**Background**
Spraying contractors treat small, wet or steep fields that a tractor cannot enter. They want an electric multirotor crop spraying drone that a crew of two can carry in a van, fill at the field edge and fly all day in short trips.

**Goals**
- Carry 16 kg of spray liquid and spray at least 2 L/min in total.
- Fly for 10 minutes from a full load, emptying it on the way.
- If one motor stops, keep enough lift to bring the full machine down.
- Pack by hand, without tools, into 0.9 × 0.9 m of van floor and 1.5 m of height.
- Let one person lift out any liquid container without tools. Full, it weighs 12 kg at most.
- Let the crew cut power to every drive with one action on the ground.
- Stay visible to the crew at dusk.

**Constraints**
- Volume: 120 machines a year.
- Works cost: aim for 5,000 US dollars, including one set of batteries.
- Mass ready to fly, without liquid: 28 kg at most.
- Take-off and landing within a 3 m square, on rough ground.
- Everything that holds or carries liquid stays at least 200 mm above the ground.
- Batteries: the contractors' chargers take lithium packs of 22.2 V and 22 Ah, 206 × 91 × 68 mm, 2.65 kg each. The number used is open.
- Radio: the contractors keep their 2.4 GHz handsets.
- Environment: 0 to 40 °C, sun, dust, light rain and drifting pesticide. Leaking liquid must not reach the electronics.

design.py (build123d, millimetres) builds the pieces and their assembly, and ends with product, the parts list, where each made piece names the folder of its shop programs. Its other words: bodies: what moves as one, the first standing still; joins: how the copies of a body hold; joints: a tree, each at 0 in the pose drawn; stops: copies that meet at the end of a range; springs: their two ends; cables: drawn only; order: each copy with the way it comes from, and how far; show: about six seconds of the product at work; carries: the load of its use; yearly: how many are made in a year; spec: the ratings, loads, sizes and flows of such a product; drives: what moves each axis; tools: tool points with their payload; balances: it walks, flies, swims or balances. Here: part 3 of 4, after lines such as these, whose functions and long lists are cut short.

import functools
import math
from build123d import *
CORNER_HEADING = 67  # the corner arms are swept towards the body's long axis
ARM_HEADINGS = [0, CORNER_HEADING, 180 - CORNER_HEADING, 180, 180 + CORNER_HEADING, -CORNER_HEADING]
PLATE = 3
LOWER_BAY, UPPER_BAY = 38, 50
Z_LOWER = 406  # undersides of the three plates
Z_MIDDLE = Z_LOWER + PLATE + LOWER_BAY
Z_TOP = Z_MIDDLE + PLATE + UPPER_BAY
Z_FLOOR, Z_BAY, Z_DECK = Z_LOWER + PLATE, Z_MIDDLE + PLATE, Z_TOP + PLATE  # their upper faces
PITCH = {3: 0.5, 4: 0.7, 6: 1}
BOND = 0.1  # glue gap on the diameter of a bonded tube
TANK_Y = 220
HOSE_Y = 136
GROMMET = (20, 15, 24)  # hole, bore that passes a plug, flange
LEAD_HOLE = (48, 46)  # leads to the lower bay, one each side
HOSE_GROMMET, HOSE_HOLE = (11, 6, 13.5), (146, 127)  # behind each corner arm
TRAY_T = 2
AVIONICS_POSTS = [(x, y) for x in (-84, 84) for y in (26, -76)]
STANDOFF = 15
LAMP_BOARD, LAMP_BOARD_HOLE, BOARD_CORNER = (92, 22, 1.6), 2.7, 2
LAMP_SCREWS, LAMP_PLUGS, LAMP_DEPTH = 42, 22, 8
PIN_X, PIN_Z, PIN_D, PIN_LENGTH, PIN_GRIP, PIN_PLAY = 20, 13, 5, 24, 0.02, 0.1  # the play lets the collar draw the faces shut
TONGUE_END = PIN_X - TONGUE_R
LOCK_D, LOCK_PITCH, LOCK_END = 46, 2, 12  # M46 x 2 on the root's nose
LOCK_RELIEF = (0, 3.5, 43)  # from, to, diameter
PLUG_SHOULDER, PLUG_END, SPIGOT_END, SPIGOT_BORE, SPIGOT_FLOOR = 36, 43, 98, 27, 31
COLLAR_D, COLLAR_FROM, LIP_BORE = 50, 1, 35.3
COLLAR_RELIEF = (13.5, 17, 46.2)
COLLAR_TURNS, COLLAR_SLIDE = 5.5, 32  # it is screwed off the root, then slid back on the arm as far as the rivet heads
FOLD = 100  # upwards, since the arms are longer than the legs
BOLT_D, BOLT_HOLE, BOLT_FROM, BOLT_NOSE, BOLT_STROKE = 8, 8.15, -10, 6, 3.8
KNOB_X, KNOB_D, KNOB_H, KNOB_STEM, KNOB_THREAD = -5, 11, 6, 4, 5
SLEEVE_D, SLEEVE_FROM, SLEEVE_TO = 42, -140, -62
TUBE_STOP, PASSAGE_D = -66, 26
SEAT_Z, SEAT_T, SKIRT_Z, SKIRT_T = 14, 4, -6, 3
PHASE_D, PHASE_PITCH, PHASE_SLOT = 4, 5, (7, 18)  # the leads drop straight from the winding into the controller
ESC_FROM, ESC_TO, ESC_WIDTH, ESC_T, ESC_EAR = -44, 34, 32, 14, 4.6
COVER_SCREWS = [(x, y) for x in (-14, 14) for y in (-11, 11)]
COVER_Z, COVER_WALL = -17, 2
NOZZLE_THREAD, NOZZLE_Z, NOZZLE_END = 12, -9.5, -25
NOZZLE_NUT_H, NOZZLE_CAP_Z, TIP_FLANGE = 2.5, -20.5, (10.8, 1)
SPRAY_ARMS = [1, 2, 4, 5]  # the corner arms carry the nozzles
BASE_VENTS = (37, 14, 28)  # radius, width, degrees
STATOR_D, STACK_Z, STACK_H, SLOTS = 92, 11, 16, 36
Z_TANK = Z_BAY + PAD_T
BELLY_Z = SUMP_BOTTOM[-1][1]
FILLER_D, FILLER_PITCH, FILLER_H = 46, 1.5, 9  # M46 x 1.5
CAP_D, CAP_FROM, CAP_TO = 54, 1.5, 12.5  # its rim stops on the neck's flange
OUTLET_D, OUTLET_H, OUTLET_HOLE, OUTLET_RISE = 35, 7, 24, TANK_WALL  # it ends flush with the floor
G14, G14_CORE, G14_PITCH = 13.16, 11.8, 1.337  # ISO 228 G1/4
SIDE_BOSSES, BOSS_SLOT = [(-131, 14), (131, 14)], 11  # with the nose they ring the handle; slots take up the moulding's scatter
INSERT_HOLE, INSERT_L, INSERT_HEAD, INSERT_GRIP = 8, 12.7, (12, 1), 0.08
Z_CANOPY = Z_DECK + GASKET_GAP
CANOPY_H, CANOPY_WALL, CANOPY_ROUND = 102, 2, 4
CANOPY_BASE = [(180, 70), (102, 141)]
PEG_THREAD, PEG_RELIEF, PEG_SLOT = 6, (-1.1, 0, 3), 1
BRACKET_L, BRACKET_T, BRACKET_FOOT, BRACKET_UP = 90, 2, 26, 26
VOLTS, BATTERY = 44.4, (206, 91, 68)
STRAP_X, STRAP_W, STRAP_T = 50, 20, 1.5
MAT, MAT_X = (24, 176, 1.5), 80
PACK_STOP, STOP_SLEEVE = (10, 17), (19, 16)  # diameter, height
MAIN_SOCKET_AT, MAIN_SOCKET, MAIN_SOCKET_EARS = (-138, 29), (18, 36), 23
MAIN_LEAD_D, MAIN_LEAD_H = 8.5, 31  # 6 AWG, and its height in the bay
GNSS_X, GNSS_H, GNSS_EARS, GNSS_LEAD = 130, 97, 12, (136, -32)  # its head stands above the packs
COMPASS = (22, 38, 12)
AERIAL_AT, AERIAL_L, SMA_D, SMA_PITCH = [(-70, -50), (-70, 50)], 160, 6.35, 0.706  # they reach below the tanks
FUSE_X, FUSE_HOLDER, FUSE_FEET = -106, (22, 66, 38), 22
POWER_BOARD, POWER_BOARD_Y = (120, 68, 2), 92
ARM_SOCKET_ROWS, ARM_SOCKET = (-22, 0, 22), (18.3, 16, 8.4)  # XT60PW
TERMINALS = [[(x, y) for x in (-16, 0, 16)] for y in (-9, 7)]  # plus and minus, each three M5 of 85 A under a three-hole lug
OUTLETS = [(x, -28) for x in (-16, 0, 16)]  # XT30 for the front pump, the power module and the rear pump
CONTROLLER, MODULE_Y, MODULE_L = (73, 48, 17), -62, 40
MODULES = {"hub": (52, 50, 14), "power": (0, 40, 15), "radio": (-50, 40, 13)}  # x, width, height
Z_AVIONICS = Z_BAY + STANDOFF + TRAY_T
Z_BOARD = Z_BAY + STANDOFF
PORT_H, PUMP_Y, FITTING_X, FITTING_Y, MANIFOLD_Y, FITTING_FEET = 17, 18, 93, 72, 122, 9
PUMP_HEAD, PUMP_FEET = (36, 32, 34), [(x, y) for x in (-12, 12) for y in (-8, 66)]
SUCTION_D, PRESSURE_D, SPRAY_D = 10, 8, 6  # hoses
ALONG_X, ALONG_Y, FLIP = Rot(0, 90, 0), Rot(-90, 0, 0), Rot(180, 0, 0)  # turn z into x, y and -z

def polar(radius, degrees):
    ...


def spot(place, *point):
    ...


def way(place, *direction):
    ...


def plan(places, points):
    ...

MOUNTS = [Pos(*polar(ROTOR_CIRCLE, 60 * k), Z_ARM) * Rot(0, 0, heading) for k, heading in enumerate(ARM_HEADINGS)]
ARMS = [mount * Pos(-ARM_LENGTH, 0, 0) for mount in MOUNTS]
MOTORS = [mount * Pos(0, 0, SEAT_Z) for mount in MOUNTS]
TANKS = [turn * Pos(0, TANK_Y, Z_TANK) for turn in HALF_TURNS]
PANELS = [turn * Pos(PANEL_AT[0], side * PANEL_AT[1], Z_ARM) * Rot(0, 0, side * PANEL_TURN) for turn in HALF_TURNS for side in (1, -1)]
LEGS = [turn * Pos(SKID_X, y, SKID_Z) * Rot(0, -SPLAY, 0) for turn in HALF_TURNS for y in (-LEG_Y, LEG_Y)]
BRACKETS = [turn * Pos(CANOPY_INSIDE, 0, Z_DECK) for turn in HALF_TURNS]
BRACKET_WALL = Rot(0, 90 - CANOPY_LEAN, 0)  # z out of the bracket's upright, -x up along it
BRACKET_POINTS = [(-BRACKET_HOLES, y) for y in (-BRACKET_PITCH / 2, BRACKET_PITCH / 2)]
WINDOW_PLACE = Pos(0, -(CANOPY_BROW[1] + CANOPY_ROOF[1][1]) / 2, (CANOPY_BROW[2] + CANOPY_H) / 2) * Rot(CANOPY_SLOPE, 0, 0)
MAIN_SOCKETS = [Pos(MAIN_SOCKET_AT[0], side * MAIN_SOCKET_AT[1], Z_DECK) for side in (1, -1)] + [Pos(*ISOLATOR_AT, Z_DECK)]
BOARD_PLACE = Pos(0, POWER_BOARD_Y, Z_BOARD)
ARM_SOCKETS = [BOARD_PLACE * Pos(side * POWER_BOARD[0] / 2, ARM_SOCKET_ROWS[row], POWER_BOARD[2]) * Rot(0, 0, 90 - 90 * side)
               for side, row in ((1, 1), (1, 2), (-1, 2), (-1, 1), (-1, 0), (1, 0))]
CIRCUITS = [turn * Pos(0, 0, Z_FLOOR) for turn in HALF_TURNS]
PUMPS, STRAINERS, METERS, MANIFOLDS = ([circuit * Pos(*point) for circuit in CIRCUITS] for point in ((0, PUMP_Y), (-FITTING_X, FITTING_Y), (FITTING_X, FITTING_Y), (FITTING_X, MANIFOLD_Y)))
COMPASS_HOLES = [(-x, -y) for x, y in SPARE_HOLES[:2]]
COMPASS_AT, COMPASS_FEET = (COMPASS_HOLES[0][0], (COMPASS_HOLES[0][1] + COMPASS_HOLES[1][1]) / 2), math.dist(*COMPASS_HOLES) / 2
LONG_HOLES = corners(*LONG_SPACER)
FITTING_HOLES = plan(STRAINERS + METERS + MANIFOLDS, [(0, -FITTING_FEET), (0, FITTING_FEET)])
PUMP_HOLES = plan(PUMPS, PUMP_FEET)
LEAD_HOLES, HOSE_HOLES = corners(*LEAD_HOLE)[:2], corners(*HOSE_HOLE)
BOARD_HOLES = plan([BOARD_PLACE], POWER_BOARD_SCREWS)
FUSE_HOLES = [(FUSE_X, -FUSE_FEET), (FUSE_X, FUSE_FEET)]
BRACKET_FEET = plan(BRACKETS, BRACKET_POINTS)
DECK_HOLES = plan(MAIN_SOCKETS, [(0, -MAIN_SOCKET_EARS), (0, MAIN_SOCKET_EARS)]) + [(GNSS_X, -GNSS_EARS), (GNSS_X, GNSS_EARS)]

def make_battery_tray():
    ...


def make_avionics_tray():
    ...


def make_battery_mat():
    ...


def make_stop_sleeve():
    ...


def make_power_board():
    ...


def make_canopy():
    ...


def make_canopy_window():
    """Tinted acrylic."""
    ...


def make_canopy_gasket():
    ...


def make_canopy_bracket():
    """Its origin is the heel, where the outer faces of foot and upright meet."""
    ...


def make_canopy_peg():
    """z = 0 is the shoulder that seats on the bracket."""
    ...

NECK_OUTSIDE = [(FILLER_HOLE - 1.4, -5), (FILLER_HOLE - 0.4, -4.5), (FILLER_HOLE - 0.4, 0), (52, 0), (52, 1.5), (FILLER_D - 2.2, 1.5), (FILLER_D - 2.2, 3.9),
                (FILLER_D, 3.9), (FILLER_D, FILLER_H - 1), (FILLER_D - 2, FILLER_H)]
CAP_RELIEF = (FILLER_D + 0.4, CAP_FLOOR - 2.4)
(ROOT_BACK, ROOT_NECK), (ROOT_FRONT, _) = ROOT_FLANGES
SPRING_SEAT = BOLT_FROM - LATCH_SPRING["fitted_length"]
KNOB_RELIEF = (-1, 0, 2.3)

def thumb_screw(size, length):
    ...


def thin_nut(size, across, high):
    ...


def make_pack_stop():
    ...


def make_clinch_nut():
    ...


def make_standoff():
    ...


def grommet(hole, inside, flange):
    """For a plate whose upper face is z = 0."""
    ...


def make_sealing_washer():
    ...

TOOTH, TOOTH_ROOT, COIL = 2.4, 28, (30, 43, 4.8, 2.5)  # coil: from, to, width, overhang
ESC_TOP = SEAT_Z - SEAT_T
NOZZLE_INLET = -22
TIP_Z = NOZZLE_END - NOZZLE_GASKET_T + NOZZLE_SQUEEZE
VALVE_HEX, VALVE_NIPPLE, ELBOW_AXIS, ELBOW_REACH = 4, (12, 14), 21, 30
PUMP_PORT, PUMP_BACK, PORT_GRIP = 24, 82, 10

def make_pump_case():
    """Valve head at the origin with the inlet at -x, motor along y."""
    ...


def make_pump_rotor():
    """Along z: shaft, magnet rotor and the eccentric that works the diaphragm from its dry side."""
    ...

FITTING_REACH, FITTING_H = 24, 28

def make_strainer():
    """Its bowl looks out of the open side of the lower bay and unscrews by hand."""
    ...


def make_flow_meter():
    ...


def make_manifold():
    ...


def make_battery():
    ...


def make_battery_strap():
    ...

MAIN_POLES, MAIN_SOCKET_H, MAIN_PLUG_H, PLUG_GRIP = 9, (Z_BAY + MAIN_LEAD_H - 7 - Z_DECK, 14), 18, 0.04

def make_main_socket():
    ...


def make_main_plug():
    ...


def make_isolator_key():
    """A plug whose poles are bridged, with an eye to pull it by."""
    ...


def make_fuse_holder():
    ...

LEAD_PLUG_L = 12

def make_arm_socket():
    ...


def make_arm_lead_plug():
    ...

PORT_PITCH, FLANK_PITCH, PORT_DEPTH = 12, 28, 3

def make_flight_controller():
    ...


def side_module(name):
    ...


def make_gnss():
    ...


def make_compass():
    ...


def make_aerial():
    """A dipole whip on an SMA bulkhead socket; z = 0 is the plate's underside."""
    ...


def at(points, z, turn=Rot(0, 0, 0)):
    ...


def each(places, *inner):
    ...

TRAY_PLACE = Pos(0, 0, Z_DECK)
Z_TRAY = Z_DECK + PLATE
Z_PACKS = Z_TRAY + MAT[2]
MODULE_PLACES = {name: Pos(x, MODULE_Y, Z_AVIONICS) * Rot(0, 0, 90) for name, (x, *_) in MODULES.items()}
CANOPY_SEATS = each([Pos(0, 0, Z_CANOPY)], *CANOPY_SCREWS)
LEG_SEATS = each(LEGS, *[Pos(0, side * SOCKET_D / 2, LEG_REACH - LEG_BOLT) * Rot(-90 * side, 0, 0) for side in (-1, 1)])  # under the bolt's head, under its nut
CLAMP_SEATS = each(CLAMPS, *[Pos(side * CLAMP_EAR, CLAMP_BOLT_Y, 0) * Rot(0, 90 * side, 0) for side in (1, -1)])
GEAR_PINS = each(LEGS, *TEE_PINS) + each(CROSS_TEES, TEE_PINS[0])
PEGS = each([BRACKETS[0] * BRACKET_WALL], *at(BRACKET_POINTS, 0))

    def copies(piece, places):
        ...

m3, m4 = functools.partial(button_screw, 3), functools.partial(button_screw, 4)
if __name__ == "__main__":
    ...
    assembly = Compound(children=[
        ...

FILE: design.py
        *copies(thumb_screw(6, 12), at(plan(TANKS, SIDE_BOSSES), Z_MIDDLE, FLIP)),  # Tank thumb screw
        *copies(make_strainer(), STRAINERS),  # Strainer
        *copies(make_pump_case(), PUMPS),  # Pump case
        *copies(make_pump_rotor(), each(PUMPS, Pos(0, 0, PORT_H) * ALONG_Y)),  # Pump rotor
        *copies(m3(8), at(PUMP_HOLES, Z_LOWER, FLIP)),  # Pump screw
        *copies(make_flow_meter(), METERS),  # Flow meter
        *copies(make_manifold(), MANIFOLDS),  # Manifold
        *copies(grommet(*HOSE_GROMMET), at(HOSE_HOLES, Z_BAY)),  # Hose grommet
        *copies(m3(10), at(FITTING_HOLES, Z_LOWER, FLIP)),  # Fitting screw
        # electrics
        BOARD_PLACE * make_power_board(),  # Power board-1
        *copies(make_standoff(), at(BOARD_HOLES + AVIONICS_POSTS, Z_BAY)),  # Standoff
        *copies(m3(8), at(BOARD_HOLES + AVIONICS_POSTS, Z_MIDDLE, FLIP) + at(BOARD_HOLES, Z_BOARD + POWER_BOARD[2]) + at(AVIONICS_POSTS, Z_AVIONICS)),  # Standoff screw
        Pos(FUSE_X, 0, Z_BAY) * make_fuse_holder(),  # Main fuse-1
        *copies(m4(10), at(FUSE_HOLES, Z_MIDDLE, FLIP)),  # Fuse screw
        *copies(grommet(*GROMMET), at(LEAD_HOLES, Z_BAY) + at([GNSS_LEAD], Z_DECK)),  # Grommet
        *copies(make_arm_socket(), ARM_SOCKETS),  # Arm socket
        *copies(make_arm_lead_plug(), each(ARM_SOCKETS, Pos(0, 0, ARM_SOCKET[2] / 2))),  # Arm lead plug
        Pos(0, 0, Z_AVIONICS - TRAY_T) * make_avionics_tray(),  # Avionics tray-1
        Pos(0, 0, Z_AVIONICS) * make_flight_controller(),  # Flight controller-1
        MODULE_PLACES["hub"] * side_module("hub"),  # Bus hub-1
        MODULE_PLACES["power"] * side_module("power"),  # Power module-1
        MODULE_PLACES["radio"] * side_module("radio"),  # Radio receiver-1
        Pos(GNSS_X, 0, Z_DECK) * make_gnss(),  # Satellite receiver-1
        Pos(*COMPASS_AT, Z_FLOOR) * make_compass(),  # Compass-1
        *copies(m3(8), at(COMPASS_HOLES, Z_LOWER, FLIP)),  # Compass screw
        *copies(make_aerial(), at(AERIAL_AT, Z_LOWER)),  # Aerial
        *copies(thin_nut(SMA_D, 8, 2), at(AERIAL_AT, Z_FLOOR)),  # Aerial nut
        *copies(make_main_socket(), MAIN_SOCKETS),  # Battery socket
        *copies(make_main_plug(), each(MAIN_SOCKETS[:2], Pos(0, 0, MAIN_SOCKET_H[1]))),  # Battery plug
        MAIN_SOCKETS[2] * Pos(0, 0, MAIN_SOCKET_H[1]) * make_isolator_key(),  # Isolator key-1
        *copies(m3(8), at(DECK_HOLES, Z_TOP, FLIP)),  # Deck screw
        TRAY_PLACE * make_battery_tray(),  # Battery tray-1
        *copies(make_pack_stop(), at(LONG_HOLES, Z_TRAY)),  # Pack stop
        *copies(make_stop_sleeve(), at(LONG_HOLES, Z_TRAY)),  # Stop sleeve
        *copies(m4(30), at(LONG_HOLES, Z_TRAY + PACK_STOP[1])),  # Tray screw
        *copies(make_battery_mat(), at([(-MAT_X, 0), (MAT_X, 0)], Z_TRAY)),  # Battery mat
        *copies(make_battery(), [Pos(0, side * (BATTERY[1] + 1) / 2, Z_PACKS) for side in (1, -1)]),  # Battery
        *copies(make_battery_strap(), [Pos(side * STRAP_X, 0, Z_DECK) for side in (1, -1)]),  # Battery strap
        # canopy
        Pos(0, 0, Z_CANOPY) * make_canopy(),  # Canopy-1
        Pos(0, 0, Z_CANOPY) * WINDOW_PLACE * Pos(0, 0, BOND / 2) * make_canopy_window(),  # Canopy window-1
        Pos(0, 0, Z_DECK) * make_canopy_gasket(),  # Canopy gasket-1
        *copies(make_canopy_bracket(), BRACKETS),  # Canopy bracket
        *copies(make_clinch_nut(), each(BRACKETS, *at(BRACKET_POINTS, BRACKET_T), *each([BRACKET_WALL], *at(BRACKET_POINTS, -BRACKET_T, FLIP)))),  # Clinch nut
        *copies(m4(8), at(BRACKET_FEET, Z_TOP, FLIP)),  # Canopy screw
        *copies(make_canopy_peg(), PEGS),  # Canopy peg
        *copies(thumb_screw(4, 10), CANOPY_SEATS[2:]),  # Canopy thumb screw
        *copies(make_sealing_washer(), each(CANOPY_SEATS[2:], Pos(0, 0, -CANOPY_WALL) * FLIP)),  # Sealing washer
    ])


# ================================================================ product
SIX = range(6)
X_WAY, Y_WAY, Z_WAY, DOWN_WAY = (1, 0, 0), (0, 1, 0), (0, 0, 1), (0, 0, -1)


def names(piece, count, first=0):
    return [f"{piece}-{first + k + 1}" for k in range(count)]


def nth(piece, k, count=1):
    """The copies of a piece that belong to the k-th arm, leg or tank."""
    return names(piece, count, k * count)


def one(piece, k=0):
    return f"{piece}-{k + 1}"


def propeller_of(k):
    """Three of each hand, in turn, so that their torques cancel"""
    return one("Propeller CCW" if k % 2 else "Propeller CW", k // 2)


NOZZLE_PARTS = ["Nozzle body", "Nozzle nut", "Nozzle gasket", "Nozzle tip", "Nozzle cap"]


def nozzle_of(k, *pieces):
    return [one(piece, SPRAY_ARMS.index(k)) for piece in pieces if k in SPRAY_ARMS]


def made(name, material, finish, **more):
    return {name: {"folder": name.lower().replace(" ", "_"), "material": material, "finish": finish, **more}}


def unit(name, material, finish, grams, *threads, **more):
    return {"bought": name, "material": material, "finish": finish, "grams": grams, **({"threads": list(threads)} if threads else {}), **more}


def thread(male, size, start, end, pitch=None):
    return {"male": male, "d": size, "pitch": pitch or PITCH[size], "from": list(start), "to": list(end)}


def holes_up(size, points, z, depth):
    return [thread(False, size, (x, y, z), (x, y, z + depth)) for x, y in points]


CARBON = "phenolic laminate"
ALLOY, HINGE_ALLOY = "aluminium 6061-T6", "aluminium 7075-T6"
CARBON_LOOK, RED, GOLD, BLACK, WHITE = "#3a3a3c plastic", "#8c0d12 anodised aluminium", "#d4a24e anodised aluminium", "#0c0c0c anodised aluminium", "#f0f0ee plastic"
FITTING_THREADS = holes_up(3, [(0, -FITTING_FEET), (0, FITTING_FEET)], 0, 8)
STATOR = "frameless outrunner motor 9216, 120 KV, 36 slots, 42 poles, 44.4 V, 58 A, 4.6 N m peak"
PUMP = "diaphragm pump with brushless motor 36 to 52 V, 30 W, 2 L/min, 3.5 bar, bypass valve set to 4 bar, IP67, with controller and check valves"
COUPLING = "quick coupling with thumb latch, both halves self-closing, G1/4 with O-ring to a 10 mm push-in elbow, for liquids"
PROPELLER = "carbon fibre propeller 29 x 9.5 inch, {}, balanced, 200 N, 5500 rpm"
# Screws in metal threads are set with medium thread locker, which is not listed as a join
STEEL_SCREWS = {"Spacer screw": "ISO7380 M4x10", "Root screw": "ISO7380 M4x10", "Bracket screw": "ISO7380 M4x10", "Post screw": "ISO7380 M4x12", "Pump screw": "ISO7380 M3x8",
                "Tray screw": "ISO7380 M4x30", "Canopy screw": "ISO7380 M4x8", "Locating screw": "ISO7380 M3x5", "Propeller screw": "ISO7380 M4x25",
                "Controller screw": "ISO7380 M3x8", "Hanger screw": "ISO7380 M3x8", "Fitting screw": "ISO7380 M3x10", "Standoff screw": "ISO7380 M3x8", "Deck screw": "ISO7380 M3x8",
                "Fuse screw": "ISO7380 M4x10", "Cover screw": "ISO7380 M3x20", "Motor screw": "ISO10642 M4x10", "Clamp screw": "ISO4762 M4x16", "Leg bolt": "ISO4762 M4x40",
                "Brace bolt": "ISO4762 M4x35", "Lock nut": "ISO10511 M4", "Panel screw": "TAPPING 2.9x13", "Lamp screw": "TAPPING 2.2x6.5",
                "Compass screw": "ISO7380 M3x8"}

pieces = {}
for name in ("Lower plate", "Middle plate", "Top plate", "Battery tray", "Avionics tray", "Arm tube", "Leg", "Skid", "Brace", "Cross tube", "Rail"):
    pieces |= made(name, CARBON, CARBON_LOOK)
for name in ("Short spacer", "Long spacer", "Motor mount", "Leg bracket", "Skid tee", "Cross tee"):
    pieces |= made(name, ALLOY, RED)
for name in ("Motor base", "Motor bell", "Propeller plate", "Rail hanger"):
    pieces |= made(name, ALLOY, BLACK)
pieces |= made("Arm root", HINGE_ALLOY, GOLD, threads=[thread(True, LOCK_D, (LOCK_RELIEF[1], 0, 0), (LOCK_END, 0, 0), LOCK_PITCH)])
pieces |= made("Collar", ALLOY, GOLD, threads=[thread(False, LOCK_D, (COLLAR_FROM, 0, 0), (COLLAR_RELIEF[0], 0, 0), LOCK_PITCH)])
pieces |= made("Hinge plug", HINGE_ALLOY, GOLD) | made("Latch spring", "stainless steel 304", "stainless steel")
pieces |= made("Latch bolt", "stainless steel 420", "stainless steel", threads=[thread(False, 3, (KNOB_X, 0, BOLT_D / 2), (KNOB_X, 0, -BOLT_D / 2))])  # hardened to 50 HRC after machining
pieces |= made("Latch knob", "stainless steel 303", "blackened steel", threads=[thread(True, 3, (0, 0, KNOB_RELIEF[0]), (0, 0, -KNOB_THREAD))])
pieces |= made("Motor shaft", "stainless steel 303", "stainless steel")
pieces |= made("Mount cover", "PA12", "#8c0d12 plastic") | made("Side panel", "PA12", "#303032 plastic") | made("Bulkhead", "PA12", "#303032 plastic")
pieces |= made("Lamp lens", "acrylic", "#8c0d12 plastic") | made("Canopy window", "acrylic", "#3f6890 plastic")
pieces |= made("Lamp board", "FR4", "green") | made("Power board", "FR4", "green")
pieces |= made("Lock post", "acetal (POM)", "#141414 plastic") | made("Brace clamp", "acetal (POM)", "#2c2c2e plastic") | made("Skid sleeve", "foam", "black rubber")
pieces |= made("Tank", "HDPE", WHITE) | made("Tank handle", "HDPE", WHITE) | made("Tank foot", "HDPE", WHITE) | made("Tank boss", "HDPE", WHITE) | made("Tank outlet", "HDPE", "#3a3a3c plastic")
pieces |= made("Filler neck", "HDPE", WHITE, threads=[thread(True, FILLER_D, (0, 0, NECK_OUTSIDE[7][1]), (0, 0, FILLER_H), FILLER_PITCH)])
pieces |= made("Filler cap", "acetal (POM)", "#141414 plastic", threads=[thread(False, FILLER_D, (0, 0, CAP_FROM), (0, 0, CAP_RELIEF[1]), FILLER_PITCH)])
pieces |= made("Cap gasket", "rubber FKM", "black rubber") | made("Tank pad", "rubber EPDM", "black rubber") | made("Canopy gasket", "foam", "black rubber")
pieces |= made("Battery mat", "rubber EPDM", "black rubber") | made("Stop sleeve", "rubber EPDM", "black rubber")
pieces |= made("Tank screw", "stainless steel 303", "blackened steel")
pieces |= made("Canopy peg", "stainless steel 303", "blackened steel", threads=[thread(True, 4, (0, 0, PEG_RELIEF[0]), (0, 0, -PEG_THREAD))])
pieces |= made("Canopy", "ASA", CARBON_LOOK) | made("Canopy bracket", "aluminium 5052-H32", "aluminium")
pieces |= {name: {"bought": size, "material": "stainless steel A2", "finish": "stainless steel"} for name, size in STEEL_SCREWS.items()}
pieces |= {
    "Hinge pin": unit("dowel pin ISO 8734 5 x 24, hardened", "stainless steel 420, hardened", "stainless steel", 3.7),
    "Washer": {"bought": "ISO7089 M4", "material": "stainless steel A2", "finish": "stainless steel"},
    "Collar ring": {"bought": "ORING 35x1.5"},
    "Propeller CW": unit(PROPELLER.format("clockwise"), "carbon fibre and epoxy on a foam core", "#464648 plastic", 110),
    "Propeller CCW": unit(PROPELLER.format("anticlockwise"), "carbon fibre and epoxy on a foam core", "#464648 plastic", 110),
    "Gear pin": unit("slotted spring pin ISO 8752 3 x 30, stainless", "stainless spring steel 301", "stainless steel", 1),
    "Wave washer": unit("wave spring washer 12.2 x 15.8 for bearing preload, free height 1.6, 40 N at 1", "stainless spring steel 301", "stainless steel", 0.2, flexible=True),
    "Pack stop": unit("aluminium spacer sleeve 10 x 4.3 x 17", "aluminium", "plain aluminium", 2.9),
    "Canopy thumb screw": unit("knurled thumb screw DIN 464 M4 x 10", "stainless steel A1", "blackened steel", 7.7, thread(True, 4, (0, 0, 0), (0, 0, -10))),

    "Tank thumb screw": unit("knurled thumb screw M6 x 12, plastic head 24", "PA6 and stainless steel A2", "black plastic", 8, thread(True, 6, (0, 0, 0), (0, 0, -12))),
    "Clinch nut": {"bought": "CLINCH M4"},
    "Bearing outer ring": {"bought": "BEARING 6901"},
    "Bearing inner ring": {"bought": "BEARING 6901"},
    "Rivet": unit("sealed blind rivet 3.2 x 8, black aluminium", "aluminium AlMg3.5", BLACK, 0.4, set=True),
    "Sealing washer": unit("rubber washer 4 x 9 x 1, EPDM", "rubber EPDM", "black rubber", 0.06),
    "Shim": unit("shim ring 12 x 18 x 0.5, steel, DIN 988", "steel strip, cold rolled", "steel", 0.56),
    "Circlip": unit("shaft circlip DIN 471 12 x 1, groove 11.5 x 1.1", "spring steel", "blackened spring steel", 0.5, flexible=True),
    "Tank insert": unit("heat-set insert M6 x 12.7 with head, knurled, stainless", "stainless steel 303", "stainless steel", 3, thread(False, 6, (0, 0, 0), (0, 0, INSERT_L))),
    "Standoff": unit("aluminium round spacer M3 x 15, threaded, outside 6", "aluminium", "plain aluminium", 0.91, thread(False, 3, (0, 0, 0), (0, 0, STANDOFF))),
    "Grommet": unit("rubber grommet for a 20 mm hole, 20 x 15, 3 mm panel", "rubber", "black rubber", 2.17, flexible=True),
    "Hose grommet": unit("rubber grommet for an 11 mm hole, 11 x 6, 3 mm panel", "rubber", "black rubber", 0.8, flexible=True),
    "Main fuse": unit("bolt-down fuse 175 A 70 V, slow, in a covered holder", "PA6-GF30 V0 and copper", "black plastic", 60, *holes_up(4, [(0, -FUSE_FEET), (0, FUSE_FEET)], 0, 8)),
    "Stator stack": unit(STATOR, "laminated silicon steel", "steel", 309),
    "Stator winding": unit(STATOR, "copper, varnished", "copper", 140),
    "Magnet ring": unit(STATOR, "steel ring with neodymium magnets", "#0c0c0c paint", 213),
    "Speed controller": unit("brushless speed controller 12S, 44.4 V, 80 A, sensorless, potted, IP67", "aluminium and potted board", "black plastic", 75, *holes_up(3, COVER_SCREWS, ESC_TOP - ESC_T, 8)),
    "Nozzle body": unit("bulkhead nozzle body M12 x 1 with anti-drip diaphragm, 6 mm push-in", "PP", "black plastic", 6, thread(True, NOZZLE_THREAD, (0, 0, COVER_Z + COVER_WALL), (0, 0, NOZZLE_END), 1)),
    "Nozzle nut": unit("panel nut M12 x 1, 15 across flats", "PA6-GF30", "black plastic", 0.3, thread(False, NOZZLE_THREAD, (0, 0, 0), (0, 0, NOZZLE_NUT_H), 1)),
    "Nozzle gasket": unit("rubber washer 4.8 x 10.8 x 1.2, FKM", "rubber FKM", "black rubber", 0.2),
    "Nozzle tip": unit("flat fan tip 110-015 with flange, 0.6 L/min at 3 bar", "ceramic and acetal", "black plastic", 0.5),
    "Nozzle cap": unit("nozzle cap nut M12 x 1", "PP", "black plastic", 1, thread(False, NOZZLE_THREAD, (0, 0, 0), (0, 0, TIP_Z - TIP_FLANGE[1] - NOZZLE_CAP_Z), 1)),
    "Tank valve": unit(COUPLING, "PP, FKM and stainless steel 316", "#3a3a3c plastic", 6, thread(True, G14, (0, 0, 0), (0, 0, -7), G14_PITCH)),
    "Outlet elbow": unit(COUPLING, "PP, FKM and stainless steel 316", "#3a3a3c plastic", 13),
    "Strainer": unit("in-line strainer with screw-off bowl, 50 mesh, 10 mm push-in", "PP and stainless steel 316", "black plastic", 25, *FITTING_THREADS),
    "Vent valve": unit("duckbill valve, snap-in for a 5 mm hole, opens at 5 mbar", "rubber FKM", "black rubber", 0.3, flexible=True),
    "Pump case": unit(PUMP, "PP and aluminium", "black plastic", 130, *holes_up(3, PUMP_FEET, 0, 7)),
    "Pump rotor": unit(PUMP, "stainless steel with magnets", "stainless steel", 70),
    "Flow meter": unit("turbine flow sensor 5 V, 0.2 to 3 L/min, 8 mm push-in, IP67", "PP", "black plastic", 25, *FITTING_THREADS),
    "Manifold": unit("push-in manifold, one 8 mm inlet, two 6 mm outlets, 10 bar", "PP", "black plastic", 17, *FITTING_THREADS),
    "Battery": unit("lithium polymer battery pack 6S, 22.2 V, 22 Ah, 25 C, with protection board and thermistor", "lithium polymer cells", "#23262b plastic", 2650),
    "Battery strap": unit("hook-and-loop battery strap 20 x 600", "nylon webbing", "#b01818 plastic", 14, flexible=True),
    "Battery socket": unit("anti-spark panel socket, 2 poles, 200 A, 400 A peak, keyed, with gasket", "PA6 and brass", "black plastic", 40, *holes_up(3, [(0, -MAIN_SOCKET_EARS), (0, MAIN_SOCKET_EARS)], 0, 6)),
    "Battery plug": unit("anti-spark plug, 2 poles, 200 A, 400 A peak, keyed", "PA6 and brass", "#e8b81c plastic", 28),
    "Isolator key": unit("anti-spark arming plug, 2 poles bridged, 200 A, 400 A peak, keyed, with pull eye", "PA6 and brass", "#c01818 plastic", 34),
    "Arm socket": unit("connector XT60PW-M, 2 poles, 60 A, for boards", "PA6 and brass", "#e8b81c plastic", 4),
    "Arm lead plug": unit("plug XT60-F, 2 poles, 60 A", "PA6 and brass", "#e8b81c plastic", 4),
    "Flight controller": unit("flight controller 5 V 3 W, with damped gyroscopes, accelerometers and barometer, IP65", "aluminium and board", "#55585c paint", 87),
    "Bus hub": unit("CAN bus hub 5 V, with four 12 V lamp outputs, IP65", "ABS and board", "black plastic", 40),
    "Power module": unit("power module, 44.4 V in, 5 V 3 A and 12 V 2 A out, fused, with voltage sensing, IP65", "aluminium and board", "black plastic", 45),
    "Radio receiver": unit("radio receiver 2.4 GHz, 5 V, two aerial sockets, with failsafe and telemetry, IP65", "ABS and board", "black plastic", 20),
    "Aerial": unit("dipole aerial 2.4 GHz, 160 long, on an SMA bulkhead socket", "TPU and brass", "black plastic", 14, thread(True, SMA_D, (0, 0, 0), (0, 0, 9), SMA_PITCH)),
    "Aerial nut": unit("SMA panel nut 1/4-36", "brass, nickel plated", "nickel", 0.4, thread(False, SMA_D, (0, 0, 0), (0, 0, 2), SMA_PITCH)),
    "Compass": unit("three-axis compass 5 V, CAN, potted, IP67", "ABS and board", "black plastic", 14, *holes_up(3, [(0, -COMPASS_FEET), (0, COMPASS_FEET)], 0, 7)),
    "Satellite receiver": unit("GNSS receiver 5 V, on a mast", "ABS and board", "black plastic", 55, *holes_up(3, [(0, -GNSS_EARS), (0, GNSS_EARS)], 0, 7)),
}

bodies, joints, joins, stops, springs, drives = {"frame": ["Middle plate-1"]}, [], [], [], [], []
for k in SIX:
    arm, collar, latch, rotor = (f"{body} {k + 1}" for body in ("arm", "collar", "latch", "rotor"))
    of = functools.partial(one, k=k)
    bodies[arm] = [*map(of, ("Hinge plug", "Arm tube", "Motor mount", "Clamp screw", "Locating screw", "Speed controller", "Mount cover", "Motor base", "Stator stack", "Stator winding")),
                   *nth("Rivet", k, 2), *nth("Controller screw", k, 2), *nth("Cover screw", k, 4), *nth("Motor screw", k, 4), *nth("Bearing outer ring", k, 2),
                   *nozzle_of(k, *NOZZLE_PARTS)]
    bodies[collar] = [of("Collar"), of("Collar ring")]
    bodies[latch] = [of("Latch bolt"), of("Latch knob")]
    bodies[rotor] = [*map(of, ("Motor bell", "Motor shaft", "Magnet ring", "Wave washer", "Shim", "Circlip", "Propeller plate")), propeller_of(k), *nth("Propeller screw", k, 4), *nth("Bearing inner ring", k, 2)]
    joints += [
        {"name": f"fold {k + 1}", "type": "hinge", "on": "frame", "moves": arm, "at": spot(ARMS[k], PIN_X, 0, PIN_Z), "axis": way(ARMS[k], 0, -1, 0), "range": [0, FOLD],
         "after": {f"{collar}.slide": COLLAR_SLIDE, latch: BOLT_STROKE}, "holds_by": [of("Latch bolt"), of("Hinge plug")]},
        {"name": latch, "type": "slide", "on": "frame", "moves": latch, "at": spot(ARMS[k], KNOB_X, 0, PIN_Z), "axis": way(ARMS[k], -1, 0, 0), "range": [0, BOLT_STROKE]},
        {"name": collar, "type": "turn-slide", "on": arm, "moves": collar, "at": spot(ARMS[k], PLUG_SHOULDER, 0, 0), "axis": way(ARMS[k], *X_WAY), "range": [0, COLLAR_SLIDE],
         "holds_by": [of("Collar ring"), of("Hinge plug")]},
        {"name": rotor, "type": "hinge", "on": arm, "moves": rotor, "at": spot(MOTORS[k], 0, 0, STACK_Z), "axis": Z_WAY}]
    stops += [{"joint": f"fold {k + 1}", "at": angle, "between": [of("Hinge plug"), of("Arm root")]} for angle in (0, FOLD)]
    stops += [{"joint": latch, "at": end, "between": [of("Latch knob"), of("Arm root")]} for end in (0, BOLT_STROKE)]
    springs.append({"copy": of("Latch spring"), "from": ["frame", spot(ARMS[k], SPRING_SEAT, 0, PIN_Z)], "to": [latch, spot(ARMS[k], BOLT_FROM, 0, PIN_Z)]})
    drives.append({"joint": rotor, "by": [of("Stator stack"), of("Magnet ring")], "rated": 2.75, "peak": 4.6, "speed": 4200 * 6, "brake": False})
    joins += [[of("Hinge pin"), of("Arm root"), "press"], [of("Hinge plug"), of("Arm tube"), "glue"], [of("Motor mount"), of("Arm tube"), "clamp"],
              [of("Stator stack"), of("Motor base"), "glue"], [of("Magnet ring"), of("Motor bell"), "glue"], [of("Motor shaft"), of("Motor bell"), "press"],
              *[[ring, of("Motor base"), "press"] for ring in nth("Bearing outer ring", k, 2)],
              [of("Arm socket"), "Power board-1", "solder"], [of("Arm lead plug"), of("Arm socket"), "press"]]  # plugs hold by their sprung contacts
for k, place in enumerate(PUMPS):
    pump = f"pump {k + 1}"
    bodies[pump] = [one("Pump rotor", k)]
    joints.append({"name": pump, "type": "hinge", "on": "frame", "moves": pump, "at": spot(place, 0, PUMP_BACK / 2, PORT_H), "axis": way(place, *Y_WAY)})
    drives.append({"joint": pump, "by": [one("Pump case", k), one("Pump rotor", k)], "rated": 0.07, "peak": 0.14, "speed": 3000 * 6, "brake": False})
for k in range(4):
    of = functools.partial(one, k=k)
    joins += [[of("Lamp lens"), of("Side panel"), "glue"], [of("Leg"), of("Skid tee"), "glue"], [of("Skid tee"), one("Skid", k // 2), "glue"], [of("Skid sleeve"), one("Skid", k // 2), "glue"],
              [of("Brace clamp"), of("Leg"), "clamp"], [of("Rail hanger"), one("Rail", int(k in (1, 2))), "glue"], [of("Stop sleeve"), of("Pack stop"), "glue"],
              *[[pin, of("Skid tee"), "press"] for pin in nth("Gear pin", k, 2)]]
for k in range(2):
    of = functools.partial(one, k=k)
    joins += [[of(fitted), of("Tank"), "weld"] for fitted in ("Tank handle", "Filler neck", "Tank outlet")]  # handle and feet are hot-plate welded in a fixture, the round ones are spin-welded
    joins += [[foot, of("Tank"), "weld"] for foot in nth("Tank foot", k, 2)]
    joins += [join for boss, insert in zip(nth("Tank boss", k, 3), nth("Tank insert", k, 3)) for join in ([boss, of("Tank"), "weld"], [insert, boss, "press"])]
    joins += [[one("Gear pin", 8 + k), of("Cross tee"), "press"], [of("Battery mat"), "Battery tray-1", "glue"]]
    joins += [[of("Tank pad"), "Middle plate-1", "glue"], [of("Cross tee"), of("Brace"), "glue"], [of("Cross tee"), "Cross tube-1", "glue"],
              [of("Battery plug"), of("Battery socket"), "press"], *[[nut, of("Canopy bracket"), "press"] for nut in nth("Clinch nut", k, 4)],
              *[[of("Battery strap"), held, "tie"] for held in ("Battery-1", "Battery-2", "Battery tray-1")]]
AVIONICS = ["Flight controller-1", "Bus hub-1", "Power module-1", "Radio receiver-1"]
joins += [[box, "Avionics tray-1", "glue"] for box in AVIONICS]  # double-sided foam tape
joins += [["Isolator key-1", "Battery socket-3", "press"]]
joins += [["Canopy window-1", "Canopy-1", "glue"], ["Canopy gasket-1", "Top plate-1", "glue"]]


# ---------------------------------------------------------------- order of assembly
def put(copies, source=None, travel=30):
    copies = [copies] if isinstance(copies, str) else copies
    return {"put": copies, **({"from": source, "travel": travel} if source else {})}


def group(name, *steps):
    return {"group": name, "steps": list(steps)}


def arm_steps(k):
    of, n = functools.partial(one, k=k), k + 1
    out, back, left, right = (way(ARMS[k], *v) for v in ((1, 0, 0), (-1, 0, 0), (0, 1, 0), (0, -1, 0)))
    bearing = lambda j: [one("Bearing outer ring", 2 * k + j), one("Bearing inner ring", 2 * k + j)]
    nozzle = [put(copy, DOWN_WAY if j else Z_WAY) for j, copy in enumerate(nozzle_of(k, *NOZZLE_PARTS))]
    return [
        group(f"bell {n}", put(of("Motor bell")), put(of("Motor shaft"), Z_WAY, 50), put(of("Magnet ring"), DOWN_WAY, 40)),
        group(f"motor {n}", put(of("Motor base")), put(bearing(0), DOWN_WAY), put(bearing(1), Z_WAY), put([of("Stator stack"), of("Stator winding")], Z_WAY),
              put(of("Wave washer"), Z_WAY), put(f"@bell {n}", Z_WAY, 40), put(of("Shim"), DOWN_WAY), put(of("Circlip"), DOWN_WAY)),
        group(f"cover {n}", put(of("Mount cover")), *nozzle),
        group(f"mount {n}", put(of("Motor mount")), put(f"@motor {n}", Z_WAY), put(nth("Motor screw", k, 4), DOWN_WAY, 45), put(of("Speed controller"), DOWN_WAY, 45),
              put(nth("Controller screw", k, 2), DOWN_WAY, 45), put(f"@cover {n}", DOWN_WAY), put(nth("Cover screw", k, 4), DOWN_WAY, 40)),
        group(f"collar {n}", put(of("Collar")), put(of("Collar ring"), out)),
        group(f"arm {n}", put(of("Arm root")), put(of("Latch spring"), out, 60), put(of("Latch bolt"), out, 50), put(of("Hinge plug"), out), put(of("Hinge pin"), left, 50),
              put(of("Arm tube"), out, 70), put(f"@collar {n}", out, 480),
              put(one("Rivet", 2 * k), left), put(one("Rivet", 2 * k + 1), right), put(f"@mount {n}", out, 90), put(of("Locating screw"), DOWN_WAY), put(of("Clamp screw"), left, 50))]


def bolted(bolt, k, before=0):
    n = before + k
    head, nut = (way(seat, *Z_WAY) for seat in (LEG_SEATS + CLAMP_SEATS)[2 * n:2 * n + 2])
    return [put(one("Washer", 2 * n), head), put(one(bolt, k), head, 50), put(one("Washer", 2 * n + 1), nut), put(one("Lock nut", n), nut)]


def gear_side(side):
    first, second = 2 * side, 2 * side + 1
    ends = [way(LEGS[first], 0, -1, 0), way(LEGS[first], 0, 1, 0)]
    up, pair = way(LEGS[first], *Z_WAY), lambda piece: nth(piece, side, 2)
    pin = lambda j: put(one("Gear pin", j), way(GEAR_PINS[j], *Z_WAY), 40)
    return [
        group(f"brace {side + 1}", put(one("Brace", side)), put(one("Cross tee", side), (0, -1, 0), 90), pin(8 + side), *[put(clamp, end, 40) for clamp, end in zip(pair("Brace clamp"), ends)]),
        group(f"gear {side + 1}", put(one("Skid", side)), *[put(socket, end, 270) for socket, end in zip(pair("Skid tee"), ends)], pin(2 * first), pin(2 * second),
              *[put(sleeve, end, 170) for sleeve, end in zip(pair("Skid sleeve"), ends)], put(pair("Leg"), up, 50), pin(2 * first + 1), pin(2 * second + 1), put(f"@brace {side + 1}", up, 310),
              *bolted("Brace bolt", first, 4), *bolted("Brace bolt", second, 4), put(pair("Leg bracket"), up, 60), *bolted("Leg bolt", first), *bolted("Leg bolt", second))]


def panel_steps(k):
    out, inward = way(PANELS[k], *X_WAY), way(PANELS[k], -1, 0, 0)
    return group(f"panel {k + 1}", put(one("Side panel", k)), put(one("Lamp lens", k), out), put(one("Lamp board", k), inward), put(nth("Lamp screw", k, 2), inward))


def bracket_steps(k):
    nuts = nth("Clinch nut", k, 4)
    return group(f"bracket {k + 1}", put(one("Canopy bracket", k)), put(nuts[:2], Z_WAY, 4), put(nuts[2:], way(BRACKETS[k] * BRACKET_WALL, *DOWN_WAY), 30),
                 *[put(names("Canopy peg", 2), way(PEGS[0], *Z_WAY))] * (k == 0))


def tank_steps(k):
    of = functools.partial(one, k=k)
    return [group(f"tank {k + 1}", put(of("Tank")), put(of("Tank handle"), Z_WAY), put(of("Filler neck"), Z_WAY), put(of("Tank outlet"), DOWN_WAY),
                  put(nth("Tank boss", k, 3), DOWN_WAY), put(nth("Tank foot", k, 2), DOWN_WAY), put(nth("Tank insert", k, 3), DOWN_WAY)),
            group(f"cap {k + 1}", put(of("Filler cap")), put(of("Cap gasket"), DOWN_WAY), put(of("Vent valve"), Z_WAY))]


def groups(name, count):
    return [f"@{name} {k + 1}" for k in range(count)]


order = [
    *[step for k in SIX for step in arm_steps(k)], *map(panel_steps, range(4)), *gear_side(0), *gear_side(1), *tank_steps(0), *tank_steps(1), *map(bracket_steps, range(2)),
    group("landing gear", put("@gear 1"), put("Cross tube-1", (-1, 0, 0), 150), put("@gear 2", (-1, 0, 0), 200)),
    group("lower deck", put("Lower plate-1"), put(names("Short spacer", 12) + names("Lock post", 2), Z_WAY), put(names("Spacer screw", 12) + names("Post screw", 4), DOWN_WAY),
          put(names("Rail hanger", 4), DOWN_WAY), put(names("Hanger screw", 8), Z_WAY, 50), put(names("Rail", 2), Y_WAY, 600),
          *[put([one("Pump case", k), one("Pump rotor", k)], Z_WAY, 50) for k in range(2)], put(names("Strainer", 2) + names("Flow meter", 2) + names("Manifold", 2) + ["Compass-1"], Z_WAY, 60),
          put(names("Pump screw", 8) + names("Fitting screw", 12) + names("Compass screw", 2) + names("Aerial", 2), DOWN_WAY, 40), put(names("Aerial nut", 2), Z_WAY, 50)),
    group("power board", put("Power board-1"), put(names("Arm socket", 6), Z_WAY)),
    group("avionics", put("Avionics tray-1"), put(AVIONICS, Z_WAY)),
    group("top deck", put("Top plate-1"), put("Grommet-3", Z_WAY), put(groups("bracket", 2) + names("Battery socket", 3) + ["Satellite receiver-1"], Z_WAY, 50),
          put(names("Deck screw", 8) + names("Canopy screw", 4), DOWN_WAY), put("Canopy gasket-1", Z_WAY, 80)),
    group("canopy", put("Canopy-1"), put("Canopy window-1", way(WINDOW_PLACE, *Z_WAY))),
    put("Middle plate-1"), put(names("Grommet", 2) + names("Hose grommet", 4), Z_WAY),
    *[put(arm, Z_WAY, 100) for arm in groups("arm", 6)], put(names("Root screw", 24), DOWN_WAY),
    put(groups("panel", 4) + names("Bulkhead", 2) + names("Long spacer", 4) + names("Standoff", 8) + ["Main fuse-1"], Z_WAY, 110),
    put(names("Panel screw", 12) + names("Spacer screw", 4, 24) + names("Standoff screw", 8) + names("Fuse screw", 2), DOWN_WAY),
    put("@lower deck", DOWN_WAY, 60), put(names("Spacer screw", 12, 12), Z_WAY, 110),
    put("@landing gear", DOWN_WAY, 100), put(names("Bracket screw", 16), Z_WAY, 110),
    put("@power board", Z_WAY, 100), put("@avionics", Z_WAY, 100), put(names("Standoff screw", 8, 8), Z_WAY, 100),
    *[{"put": [one("Arm lead plug", k)], "path": [[10 * v for v in way(ARM_SOCKETS[k], *X_WAY)], [0, 0, 100]]} for k in SIX],
    put("@top deck", Z_WAY, 60), put(names("Root screw", 24, 24) + names("Panel screw", 12, 12) + names("Latch knob", 6), Z_WAY, 90),
    put("Battery tray-1", Z_WAY, 100), put(names("Pack stop", 4) + names("Battery mat", 2), Z_WAY, 100), put(names("Stop sleeve", 4), Z_WAY, 100), put(names("Tray screw", 4), Z_WAY, 100),
    put(names("Tank pad", 2), Z_WAY, 130), put(groups("tank", 2), Z_WAY, 290), put(names("Tank screw", 2), DOWN_WAY, 80),
    *[{"put": [one("Tank thumb screw", 2 * k + j)], "path": [[0, 0, -14], way(tank, 0, 40, 0), way(tank, x, 0, 0)]} for k, tank in enumerate(TANKS) for j, (x, _) in enumerate(SIDE_BOSSES)],
    *[put([one("Tank valve", k), one("Outlet elbow", k)], DOWN_WAY) for k in range(2)], put(groups("cap", 2), Z_WAY, 60),
    put(names("Battery", 2), Z_WAY, 100), {"put": names("Battery strap", 2), "in_place": "tied"}, put(names("Battery plug", 2), Z_WAY, 100),
    put(names("Sealing washer", 2), way(CANOPY_SEATS[2], *Z_WAY)),
    {"put": ["@canopy"], "turn": {"at": [CANOPY_BASE[0][0], 0, Z_CANOPY], "axis": Y_WAY, "angle": 6}, "path": [[0, 0, -0.65], [6, 0, 0], [0, 0, 110]]},  # pressed into the foam, hooked behind the pegs' heads and swung down
    put(names("Canopy thumb screw", 2), way(CANOPY_SEATS[2], *Z_WAY)),
    put([propeller_of(k) for k in SIX], Z_WAY, 90), put(names("Propeller plate", 6), Z_WAY, 90), put(names("Propeller screw", 24), Z_WAY, 90),
    put("Isolator key-1", Z_WAY, 110),
]


# ---------------------------------------------------------------- cables and hoses
def node(point, direction, body="frame", place=Pos()):
    return [body, spot(place, *point), tuple(Vector(way(place, *direction)).normalized())]


def cable(d, finish, *nodes):
    return {"d": d, "finish": finish, "through": list(nodes)}


def in_bay(k, route, aside=0):
    """A route given for a right-hand arm as (x, y, height in the bay, heading), laid for arm k and so far to its left."""
    nodes = []
    for x, y, height, heading in route:
        x, heading = (-x, 180 - heading) if k in (2, 3, 4) else (x, heading)
        nodes.append(node((0, aside, 0), X_WAY, place=Pos(x, y, Z_BAY + height) * Rot(0, 0, heading)))
    return nodes


def in_arm(k, y, z, end):
    """Through root, hinge and tube at (y, z), to a point in the mount."""
    arm = f"arm {k + 1}"
    return [*[node((x, y, z), X_WAY, place=ARMS[k]) for x in (ROOT_BACK, TONGUE_END)], node((SPIGOT_FLOOR, y, z), X_WAY, arm, ARMS[k]),
            node((SLEEVE_FROM, y, z), X_WAY, arm, MOUNTS[k]), node((TUBE_STOP, *end[1:]), X_WAY, arm, MOUNTS[k]), node(end, X_WAY, arm, MOUNTS[k])]


def across(route):
    return [(x, -y, height, -heading) for x, y, height, heading in route]


PLUG_X, PLUG_HEIGHT = POWER_BOARD[0] / 2 + LEAD_PLUG_L, STANDOFF + POWER_BOARD[2] + ARM_SOCKET[2] / 2
PLUG_Y = [POWER_BOARD_Y + row for row in ARM_SOCKET_ROWS]
FC_X, FC_Y, FC_HEIGHT = CONTROLLER[0] / 2 - PORT_DEPTH, CONTROLLER[1] / 2 - PORT_DEPTH, Z_AVIONICS - Z_BAY + CONTROLLER[2] / 2
KIND = ["side", "rear", "rear", "side", "front", "front"]
# Each lead and hose of an arm lies in a bow in the bay: folding draws up to 38 of it through the hinge.
POWER_ROUTES = {"side": [(PLUG_X, PLUG_Y[1], PLUG_HEIGHT, 0), (122, 94, 21, 0), (170, 68, 20, -65), (180, 28, 22, -80), (207, 0, 25, 0)],
                "rear": [(PLUG_X, PLUG_Y[2], PLUG_HEIGHT, 0), (106, 108, 12, -28), (142, 96, 12.5, 5), (165, 126, 22, CORNER_HEADING)],
                "front": [(PLUG_X, PLUG_Y[0], PLUG_HEIGHT, 0), (112, 68, 13, -8), (152, 38, 13, -58), (178, -30, 13, -80), (160, -88, 15, -105), (164, -129, 24, -CORNER_HEADING)]}
SIGNAL_REAR = [(FC_X, PORT_PITCH, FC_HEIGHT, 0), (70, 34, 42, 55), (104, 70, 47, 20), (156, 66, 47, 10), (180, 100, 46, 100), (171, 142, 33, CORNER_HEADING)]
SIGNAL_ROUTES = {"side": [(FC_X, 0, FC_HEIGHT, 0), (88, 0, 43, 0), (150, 0, 47, 0), (182, -34, 46, -15), (202, -16, 36, 70), (222, 0, 28, 0)], "rear": SIGNAL_REAR, "front": across(SIGNAL_REAR)}
PLUS, MINUS, SIGNAL, HOSE = "#c01818 plastic", "black rubber", "#9a9a9a plastic", "#2c2c2e plastic"
BACK_X, BACK_Y = (-1, 0, 0), (0, -1, 0)

# Lift: 41 kg with both tanks full is 67 N a rotor, 2.5 N m at 3050 rpm; 4.6 N m gives 124 N at 4150 rpm, 1.85 times the weight
# Supply
#   44.4 V (42 to 50.4): two 6S 22 Ah packs in series, 175 A fuse in the link between them -> isolator key in the plus lead -> power board
#     127 A in hover with full tanks, 150 A at the motors' rated torque, 320 A for seconds; plugs and 6 AWG leads bear 200 A and 400 A for seconds, the board's terminals 255 A
#     The key stands outside the canopy. It goes in last and is pulled first, by hand, and cuts every drive.
#   44.4 V to each arm: 60 A fuse -> XT60 -> two 12 AWG leads -> speed controller 80 A -> three 12 AWG phase leads -> motor, 21 A in hover, 53 A at full thrust
#   44.4 V, 0.7 A: 5 A fuse -> XT30 -> each pump;  44.4 V, 1 A: 5 A fuse -> XT30 -> power module; each a two-core cable
#   5 V, 3 A: power module -> flight controller -> bus hub, radio receiver, satellite receiver, compass, flow meters
#   12 V, 2 A: power module -> bus hub -> front lamps -> rear lamps, 20 mA each
# Signals
#   flight controller -> one pulse-width lead to each speed controller and pump; rear flow meter -> its pulse input; front flow meter -> bus hub; two aerials -> coax -> radio receiver
#   On a lost link or a low battery the flight controller stops the pumps, hovers, flies home and lands. A pump whose meter reads no flow is stopped.
#   The motors have no brake and no encoder. In the air only the pilot's guarded stop switch stops them.
# Liquid, for each tank by itself; both pumps are held to the same flow, so that the tanks empty together
#   outlet -> self-closing coupling -> strainer -> pump with bypass -> flow meter -> manifold -> two 6 mm hoses in the nearer corner arms -> nozzles, 1.2 L/min at 3 bar
#   Every fitting lies in the open lower bay; the hoses pass the electronics unbroken.
cables = []
for k in SIX:
    arm = f"arm {k + 1}"
    for side, finish in ((1, MINUS), (-1, PLUS)):  # looking out of an XT60PW-M, pin 1 is on the left and is minus
        cables.append(cable(4.5, finish, *in_bay(k, POWER_ROUTES[KIND[k]], 3.6 * side), *in_arm(k, 5.2 * side, -3.5, (ESC_FROM, 9 * side, 2))))
    cables.append(cable(2.5, SIGNAL, *in_bay(k, SIGNAL_ROUTES[KIND[k]]), *in_arm(k, 0, 0, (ESC_FROM, 0, 6))))
    for y in (-PHASE_PITCH, 0, PHASE_PITCH):
        cables.append(cable(PHASE_D, MINUS, *[node((-BASE_VENTS[0], y, z), DOWN_WAY, arm, MOUNTS[k]) for z in (SEAT_Z + STACK_Z - COIL[3], ESC_TOP - 4)]))
for socket in MAIN_SOCKETS[:2]:
    for side, finish in ((1, PLUS), (-1, MINUS)):
        y = socket.position.Y + side * MAIN_POLES
        cables.append(cable(MAIN_LEAD_D, finish, node((-BATTERY[0] / 2, y, Z_PACKS + BATTERY[2] - 7), BACK_X), node((0, side * MAIN_POLES, MAIN_SOCKET_H[1] + MAIN_PLUG_H), DOWN_WAY, place=socket)))


def wet(k, x, y, direction, height=PORT_H):
    """A point in the lower bay, given for the rear tank and laid for tank k."""
    return node((x, y, height), direction, place=CIRCUITS[k])


HOSE_BOW = [(155, 122, 29, -6, 36), (178, 127, 30, 36, -27), (182, 146, 17, 114, -21)]  # x, y, height in the bay, heading, climb; 40 of slack


def spray_hose(k, side, arm, *route):
    """From the manifold up through its grommet, over the leads and into a corner arm."""
    bow = [wet(k, side * x, y, (side * polar(1, heading)[0], polar(1, heading)[1], math.tan(math.radians(climb))), LOWER_BAY + PLATE + height) for x, y, height, heading, climb in HOSE_BOW]
    return cable(SPRAY_D, HOSE, *[wet(k, FITTING_X + side * x, MANIFOLD_Y, (side, 0, 0)) for x in (FITTING_REACH - PORT_GRIP, FITTING_REACH)], *route,
                 *[wet(k, side * HOSE_HOLE[0], HOSE_HOLE[1], Z_WAY, height) for height in (LOWER_BAY - 1, LOWER_BAY + PLATE + 1)], *bow, *in_arm(arm, 0, -9, (NOZZLE_INLET + 10, 0, NOZZLE_Z)))


DEEP, BEND = FITTING_REACH - PORT_GRIP, FITTING_Y - FITTING_REACH - PUMP_Y
ELBOW_H = Z_TANK + BELLY_Z - OUTLET_H - ELBOW_AXIS - Z_FLOOR
for k, (right, left) in enumerate(((1, 2), (4, 5))):
    cables += [
        cable(SUCTION_D, HOSE, wet(k, 0, TANK_Y - ELBOW_REACH + PORT_GRIP, BACK_Y, ELBOW_H), wet(k, 0, HOSE_Y + 42, BACK_Y, ELBOW_H), wet(k, 0, HOSE_Y, Z_WAY, ELBOW_H + 42), wet(k, 0, HOSE_Y, Z_WAY, PORT_H - BEND),
              wet(k, -BEND, HOSE_Y, BACK_X), wet(k, BEND - FITTING_X, HOSE_Y, BACK_X), wet(k, -FITTING_X, HOSE_Y - BEND, BACK_Y), wet(k, -FITTING_X, FITTING_Y + DEEP, BACK_Y)),
        cable(SUCTION_D, HOSE, *[wet(k, -FITTING_X, FITTING_Y - y, BACK_Y) for y in (DEEP, FITTING_REACH)], *[wet(k, x, PUMP_Y, X_WAY) for x in (BEND - FITTING_X, PORT_GRIP - PUMP_PORT)]),
        cable(PRESSURE_D, HOSE, *[wet(k, x, PUMP_Y, X_WAY) for x in (PUMP_PORT - PORT_GRIP, FITTING_X - BEND)], *[wet(k, FITTING_X, FITTING_Y - y, Y_WAY) for y in (FITTING_REACH, DEEP)]),
        cable(PRESSURE_D, HOSE, *[wet(k, FITTING_X, y, Y_WAY) for y in (FITTING_Y + DEEP, MANIFOLD_Y - DEEP)]),
        spray_hose(k, 1, right),
        spray_hose(k, -1, left, wet(k, 25, 112, BACK_X, 4), wet(k, -112, 118, BACK_X, 4))]


def pole(socket, side, direction):
    return node((0, side * MAIN_POLES, Z_BAY + MAIN_LEAD_H - Z_DECK), direction, place=MAIN_SOCKETS[socket])


def on_board(point, height, direction):
    return node((*point, POWER_BOARD[2] + height), direction, place=BOARD_PLACE)


def port(name, end, column, inward=False):
    """A socket in the rear (1) or front (-1) end of a module."""
    return node((end * (MODULE_L / 2 - PORT_DEPTH), -column * PORT_PITCH, MODULES[name][2] / 2), (-end if inward else end, 0, 0), place=MODULE_PLACES[name])


def flank(side, column):
    return node((column * FLANK_PITCH, side * FC_Y, Z_BAY + FC_HEIGHT), (0, -side, 0))


def lamp_plug(k, y, inward):
    return node((-LAMP_DEPTH - LAMP_BOARD[2] - 3, y, 0), X_WAY if inward else BACK_X, place=PANELS[k])


def bay(x, y, height, direction):
    return node((x, y, Z_BAY + height), direction)


def twin(*nodes):
    """A red and a black core, one above the other."""
    return [cable(1.3, finish, *[[body, (x, y, z + rise), direction] for body, (x, y, z), direction in nodes]) for finish, rise in ((PLUS, 0.7), (MINUS, -0.7))]


def reverse(*nodes):
    return [[body, point, tuple(-v for v in direction)] for body, point, direction in nodes[::-1]]


def down(side, x, y):
    """Through the right (1) or left (-1) grommet of the middle plate, so far off its centre."""
    return [bay(side * LEAD_HOLE[0] + x, LEAD_HOLE[1] + y, height, DOWN_WAY) for height in (4, -5)]


def low(x, y, height, direction):
    return node((x, y, Z_FLOOR + height), direction)


def pump_lead(k, y):
    return node((PUMP_HEAD[2] / 2 - 1.5, y, PORT_H), BACK_X, place=PUMPS[k])


def meter_lead(k):
    return node((-11, 0, FITTING_H - 5), X_WAY, place=METERS[k])


def aerial_lead(k):
    return node((*AERIAL_AT[k], Z_LOWER + 13), DOWN_WAY)


def module_top(name, x, y):
    return node((x, y, MODULES[name][2]), Z_WAY, place=MODULE_PLACES[name])


cables += [
    *[cable(MAIN_LEAD_D, finish, pole(socket, -side, X_WAY), bay(FUSE_X - 5, side * (MAIN_SOCKET_AT[1] - MAIN_POLES), MAIN_LEAD_H, X_WAY)) for socket, side, finish in ((0, 1, MINUS), (1, -1, PLUS))],  # the packs in series
    cable(MAIN_LEAD_D, PLUS, pole(0, 1, BACK_X), bay(-147, 38, MAIN_LEAD_H, BACK_X), bay(-171.5, 54.5, MAIN_LEAD_H, (-0.4, 1, 0)), bay(-196, 71, MAIN_LEAD_H, BACK_X), pole(2, -1, BACK_X)),
    cable(MAIN_LEAD_D, PLUS, pole(2, 1, X_WAY), bay(-180, 89, MAIN_LEAD_H, X_WAY), bay(-100, 83, MAIN_LEAD_H, X_WAY), bay(-45, 83, MAIN_LEAD_H, X_WAY), on_board(TERMINALS[0][0], 11, (1, 0, -0.2))),
    cable(MAIN_LEAD_D, MINUS, pole(1, -1, BACK_X), bay(-148, -38, MAIN_LEAD_H, BACK_X), bay(-174, -10, 37, Y_WAY), bay(-172, 48, 40.5, Y_WAY), bay(-125, 99, 40, X_WAY), bay(-55, 99, 32, X_WAY),
          on_board(TERMINALS[1][0], 11, (1, 0, -0.2))),
    cable(3.5, MINUS, on_board(OUTLETS[1], 8, Z_WAY), bay(0, 44, 44, BACK_Y), bay(0, -46, 46, BACK_Y), *reverse(module_top("power", 0, 0))),
    # pumps and flow meters
    cable(4, MINUS, on_board(OUTLETS[2], 8, Z_WAY), bay(30, 56, 42, (1, -0.5, 0)), bay(45, 49, 24, DOWN_WAY), *down(1, -3, 3), low(42, 62, 20, (-0.4, 1, -0.2)), pump_lead(0, 56)),
    cable(4, MINUS, on_board(OUTLETS[0], 8, Z_WAY), bay(-30, 56, 42, (-1, -0.5, 0)), bay(-45, 49, 24, DOWN_WAY), *down(-1, 3, 3), low(-36, 41, 23, (1, -1, -0.2)), low(-30, 18, 25, BACK_Y), low(-31, -22, 26, BACK_Y), low(-37, -55, 14, BACK_Y), pump_lead(1, 56)),
    cable(2.5, SIGNAL, *reverse(flank(1, 1)), bay(36, 38, 25, (1, 1, -0.3)), *down(1, -2, -3), low(36, 52, 20, (-1, 0.8, -0.2)), pump_lead(0, 42)),
    cable(2.5, SIGNAL, *reverse(flank(1, -1)), bay(-35, 37, 25, (-1, 1, -0.3)), *down(-1, 3.5, -2.5), low(-40, 30, 27, BACK_Y), low(-38, -30, 27, BACK_Y), low(-29, -54, 20, (0.6, -1, -0.2)), pump_lead(1, 42)),
    cable(2.5, SIGNAL, *reverse(flank(1, 0)), bay(22, 48, 31, X_WAY), bay(43, 44, 33, X_WAY), bay(52, 46, 18, DOWN_WAY), *down(1, 4, 0), low(62, 62, 24, (1, 1, 0)), meter_lead(0)),
    cable(2.5, SIGNAL, port("hub", 1, 0), bay(50, -34, 33, (-0.4, 0.5, 1)), bay(20, -28, 41, BACK_X), bay(-41, 5, 39, Y_WAY), bay(-47, 41, 24, (0, 0.2, -1)), *down(-1, 0, -4.5), low(-47, 28, 27, BACK_Y), low(-47, -40, 27, BACK_Y), meter_lead(1)),
    # aerials and compass
    cable(2.5, MINUS, module_top("radio", 12, 0), bay(-51, -30, 43, Y_WAY), bay(-53, 25, 41, Y_WAY), bay(-52, 43, 24, DOWN_WAY), *down(-1, -4, -3), low(-55, 29, 27, BACK_Y), low(-62, -34, 27, (-0.4, -1, 0)), aerial_lead(0)),
    cable(2.5, MINUS, module_top("radio", 12, 8), bay(-58, -30, 43, Y_WAY), bay(-58, 28, 44, Y_WAY), bay(-53, 47, 24, DOWN_WAY), *down(-1, -5, 1), low(-62, 48, 24, BACK_X), aerial_lead(1)),
    cable(3, SIGNAL, module_top("hub", 12, 0), bay(36, -38, 44, (-1, 0.3, 0.3)), bay(0, -33, 50.5, (-1, 0.1, 0)), bay(-28, -24, 47, (-1, 0.8, 0)), bay(-46, 30, 47, Y_WAY), bay(-49, 53, 26, DOWN_WAY), *down(-1, -1.5, 5), low(-61, 57, 25, (-1, 0.3, 0)), low(-78, 42, 31, (-0.5, -1, 0)),
          low(-124, -50, 28, (-0.2, -1, 0)), low(-124, -112, 32, BACK_Y), low(-124, -140, 30, BACK_Y), low(-130, -200, 4, BACK_Y), low(-130, -280, 4, BACK_Y), node((-COMPASS[0] / 2, 0, COMPASS[2] / 2), X_WAY, place=Pos(*COMPASS_AT, Z_FLOOR))),
    # modules and lamps
    cable(3, SIGNAL, port("hub", 1, -1), flank(-1, 1)), cable(3, SIGNAL, port("power", 1, 0), flank(-1, 0)), cable(3, SIGNAL, port("radio", 1, 1), flank(-1, -1)),
    cable(2.5, PLUS, port("power", -1, 1), bay(26, -96, 25, X_WAY), port("hub", -1, -1, True)),
    cable(3.5, MINUS, node((GNSS_X, -5, Z_DECK + 22), BACK_Y), node((*GNSS_LEAD, Z_DECK), DOWN_WAY), bay(GNSS_LEAD[0] - 14, GNSS_LEAD[1], 41, BACK_X), bay(96, -28, 42, BACK_X), bay(76, -24, 30, (-1, 0, -0.4)), port("hub", 1, 1, True)),
    *twin(port("hub", -1, 1), bay(84, -100, 34, X_WAY), bay(180, -82, 34, (1, 0.1, 0)), lamp_plug(1, LAMP_PLUGS, True)),
    *twin(port("hub", -1, 0), bay(50, -96, 28, (-1, -0.5, 0.6)), bay(15, -98, 42, BACK_X), bay(-120, -90, 38, BACK_X), bay(-180, -82, 34, BACK_X), lamp_plug(2, -LAMP_PLUGS, True)),
    *twin(lamp_plug(1, -LAMP_PLUGS, False), bay(205, -96, 8, Y_WAY), bay(205, 50, 8, Y_WAY), lamp_plug(0, -LAMP_PLUGS, True)),
    *twin(lamp_plug(2, LAMP_PLUGS, False), bay(-205, -96, 8, Y_WAY), bay(-205, 50, 8, Y_WAY), lamp_plug(3, LAMP_PLUGS, True)),
]


def spin(turns):
    return {**{f"rotor {k + 1}": 360 * turns * (1 if k % 2 else -1) for k in SIX}, "pump 1": 360 * turns, "pump 2": 360 * turns}


def arms(joint, value, axis=""):
    return {f"{joint} {k + 1}{axis}": value for k in SIX}


def collars(turns):
    return arms("collar", 360 * turns, ".turn") | arms("collar", LOCK_PITCH * turns, ".slide")


# for folding, the blades are laid along their arms
STOWED = {f"rotor {k + 1}": spin(11)[f"rotor {k + 1}"] + (ARM_HEADINGS[k] - 60 * k) % 180 - 90 for k in SIX}
